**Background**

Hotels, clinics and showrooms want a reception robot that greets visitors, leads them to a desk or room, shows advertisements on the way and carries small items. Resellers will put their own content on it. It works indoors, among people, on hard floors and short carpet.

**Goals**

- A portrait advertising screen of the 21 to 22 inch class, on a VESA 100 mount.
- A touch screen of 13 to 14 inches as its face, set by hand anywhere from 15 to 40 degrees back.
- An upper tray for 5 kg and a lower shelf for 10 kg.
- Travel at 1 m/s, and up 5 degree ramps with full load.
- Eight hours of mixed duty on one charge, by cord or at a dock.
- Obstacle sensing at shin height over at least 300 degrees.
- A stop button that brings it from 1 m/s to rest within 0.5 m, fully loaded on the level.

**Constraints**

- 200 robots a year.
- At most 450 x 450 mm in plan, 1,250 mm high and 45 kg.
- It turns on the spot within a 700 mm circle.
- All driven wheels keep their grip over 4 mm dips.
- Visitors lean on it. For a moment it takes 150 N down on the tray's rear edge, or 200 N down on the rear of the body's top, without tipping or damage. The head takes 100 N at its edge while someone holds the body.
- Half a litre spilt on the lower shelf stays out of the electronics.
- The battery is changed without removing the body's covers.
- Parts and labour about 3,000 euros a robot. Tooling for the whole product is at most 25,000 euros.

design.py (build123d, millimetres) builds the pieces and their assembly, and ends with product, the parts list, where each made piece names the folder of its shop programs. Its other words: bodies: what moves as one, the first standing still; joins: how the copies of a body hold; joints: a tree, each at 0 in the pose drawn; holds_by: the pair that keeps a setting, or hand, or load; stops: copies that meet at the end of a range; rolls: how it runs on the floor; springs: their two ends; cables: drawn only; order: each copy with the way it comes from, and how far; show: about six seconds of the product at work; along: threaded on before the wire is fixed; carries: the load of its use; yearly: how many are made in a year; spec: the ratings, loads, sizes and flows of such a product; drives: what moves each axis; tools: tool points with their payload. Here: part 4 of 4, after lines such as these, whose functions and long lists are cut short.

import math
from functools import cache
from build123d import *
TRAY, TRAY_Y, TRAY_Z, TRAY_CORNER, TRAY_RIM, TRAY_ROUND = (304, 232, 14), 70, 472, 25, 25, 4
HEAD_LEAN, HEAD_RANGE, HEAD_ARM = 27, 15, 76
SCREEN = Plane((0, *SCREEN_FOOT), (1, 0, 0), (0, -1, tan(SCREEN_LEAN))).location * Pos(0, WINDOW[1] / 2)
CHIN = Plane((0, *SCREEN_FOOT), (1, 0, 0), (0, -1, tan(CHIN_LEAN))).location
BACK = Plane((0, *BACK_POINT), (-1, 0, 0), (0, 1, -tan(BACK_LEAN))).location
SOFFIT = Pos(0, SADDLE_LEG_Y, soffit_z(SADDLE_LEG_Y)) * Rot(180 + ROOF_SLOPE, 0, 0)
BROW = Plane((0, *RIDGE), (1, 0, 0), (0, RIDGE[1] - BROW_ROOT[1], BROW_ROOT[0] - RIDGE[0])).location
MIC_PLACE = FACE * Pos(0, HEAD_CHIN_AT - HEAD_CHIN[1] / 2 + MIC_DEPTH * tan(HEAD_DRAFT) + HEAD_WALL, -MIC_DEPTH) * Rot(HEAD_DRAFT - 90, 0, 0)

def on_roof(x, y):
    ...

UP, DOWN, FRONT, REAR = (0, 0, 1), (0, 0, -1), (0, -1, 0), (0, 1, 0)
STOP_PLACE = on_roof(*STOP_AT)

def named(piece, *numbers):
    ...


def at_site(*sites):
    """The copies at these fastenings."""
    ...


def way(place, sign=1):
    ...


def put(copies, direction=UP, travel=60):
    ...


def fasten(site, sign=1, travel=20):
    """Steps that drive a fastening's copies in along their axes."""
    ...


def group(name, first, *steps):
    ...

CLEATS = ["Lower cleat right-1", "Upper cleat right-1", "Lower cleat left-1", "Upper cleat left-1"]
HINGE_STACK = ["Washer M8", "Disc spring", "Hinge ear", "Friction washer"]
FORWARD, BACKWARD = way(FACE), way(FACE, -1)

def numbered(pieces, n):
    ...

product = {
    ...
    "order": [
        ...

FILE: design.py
        put("@media", way(SCREEN, -1), 100), *fasten("panel plate"),
        group("tray bracket", "Tray bracket-1", *fasten("bracket nuts"), *fasten("tray nuts")), put("@tray bracket", REAR, 100), *fasten("bracket"),
        put(named("Speaker", 1, 2) + named("Deck spacer", 1, 2, 3, 4)), *fasten("speakers"),
        *[step for name, *inserts in zip(CLEATS, at_site("cleat inserts"), at_site("small cleat inserts")) for step in (group(name, name, put(inserts, way(BACK), 20)), put(f"@{name}", way(BACK, -1), 20))],
        *fasten("cleats"),
        group("screen", "Front panel-1", put("Front glass-1", way(SCREEN), 20)),

        group("front shell", "Front shell-1", put(["Range sensor-1", *named("Antenna", 1, 2)], way(CHIN, -1), 20), put("Screen gasket-1", way(SCREEN, -1), 160), put("@screen", way(SCREEN, -1), 160)),
        put("@front shell", FRONT, 190), *fasten("panel"),
        put(named("Band cleat", 1, 2, 3, 4)), *fasten("band"), {"put": ["Rear band-1"], "path": [[0, 0, 70], [0, 230, 0]]},
        {"put": ["Deck-1"], "path": [[0, 8, 0], [0, 0, 50], [0, 290, 0]]}, *fasten("deck seals", travel=70), *fasten("deck", travel=70),
        *[step for n in (1, 2) for step in (group(f"saddle {n}", f"Hood saddle-{n}", put(at_site("saddle inserts")[2 * n - 2:2 * n], DOWN, 20), put(at_site("leg inserts")[n - 1], way(SOFFIT), 20)), put(f"@saddle {n}"))],
        *fasten("hood"),
        group("brow", "Brow-1", put("Depth camera-1", way(BROW), 20), *fasten("camera")),
        group(
            "hood", "Hood-1",
            {"put": ["@brow"], "path": [[0, 60, 0], [0, 0, -60]]},
            put("Collar-1", way(STOP_PLACE), 20), put(["Stop switch-1", "Stop button-1"], way(STOP_PLACE), 40), put("Stop nut-1", way(STOP_PLACE, -1), 50),
        ),
        put("@hood", UP, 80),
        # On the bench: the stop pin is pressed down to a stop in the anvil, and the hinge is stacked on its upright bolt and set with a torque gauge
        group("pinned neck", "Neck-1", put("Stop pin-1", (1, 0, 0), 45)),
        group(
            "neck", "Hinge bolt-1",
            *[put(name, (1, 0, 0), 70) for name in (*numbered(HINGE_STACK, 2), "@pinned neck", *numbered(HINGE_STACK[::-1], 1), "Lock nut M8-1")],
        ),
        put("@neck"), *fasten("neck"),
        group("head cover", "Head cover-1", put("Microphone gasket-1", way(MIC_PLACE), 20), put("Microphones-1", way(MIC_PLACE), 20), put("Grommet-1", BACKWARD, 20)),
        group(
            "head", "Head chassis-1",
            *fasten("head standoffs", -1), *fasten("hinge standoffs", -1, 45),
            put(["Face board-1", "Face camera-1"], BACKWARD, 40), *fasten("head boards"), *fasten("head clip"),
            *[put(name, FORWARD, 20) for name in ("Bezel tape-1", "Head bezel-1", "Bezel tape-2", "Face panel-1", "Face glass-1")],
            put("@head cover", BACKWARD, 50), *fasten("head cover"),
        ),
        put("@head", FORWARD, 40), *fasten("ears"), put("Hinge cap-1", BACKWARD, 70), *fasten("hinge cap"),
        put("Lining-1", REAR, 290), *fasten("lining"), *fasten("soffit"),
        group("tray", "Tray-1", put(named("Rail post", 1, 2, 3, 4)), *fasten("rail"), put("Rail-1")),
        put("@tray", UP, 30), *fasten("tray"),
        # With the robot on a stand, its battery out. The shell comes off again to draw the sled and to reach lidar and wheels
        put("Base shell-1", DOWN, 165), *fasten("shell"),
        # On its wheels. The battery is changed behind the dock panel's four screws
        put("Battery-1", REAR, 200),
        *[group(f"contact {n}", f"Dock contact-{n}", put(at_site("contacts")[n - 1::2], REAR, 15)) for n in (1, 2)],
        group(
            "dock", "Dock panel-1",
            put("@contact 1", REAR, 15), put("@contact 2", REAR, 15), *fasten("contact nuts"),
            put(["Main switch-1", "Release switch-1", "Charging socket-1"], REAR, 35), put(["Socket nut-1", "Dock sensor-1", "Battery pad-1"], FRONT, 30),
        ),
        put("@dock", REAR, 45), *fasten("dock", travel=35),
    ],
    "show": [
        {"light": True, "seconds": 0.5},
        {"move": {"roll": 500}, "seconds": 2},
        {"move": {"head tilt": HEAD_RANGE - 2}, "seconds": 0.8},
        {"move": {"head tilt": 2 - HEAD_RANGE}, "seconds": 1},
        {"move": {"head tilt": 0, "left swivel": 180, "right swivel": -180}, "seconds": 0.8},
        {"move": {"roll": 0}, "seconds": 1.5},
    ],
    "spec": {
        "grams": 34000, "size": [372, 380, 1100], "volts": 25.9, "watts": 65, "run_hours": 8, "mates": [["Front panel-1", "VESA 100"]],
        # For a moment, a visitor leans on the tray's or the hood's rear edge, or pushes the head against its stop while holding the body
        "loads": [
            {"on": "Tray-1", "newtons": 150, "way": list(DOWN), "at": [0, TRAY_Y + TRAY[1] / 2 - TRAY_RIM / 2, TRAY_Z + TRAY[2]]},
            {"on": "Hood-1", "newtons": 200, "way": list(DOWN), "at": list(on_roof(0, 160).position)},
            {"joint": "head tilt", "newtons": 100},
        ],
    },
}
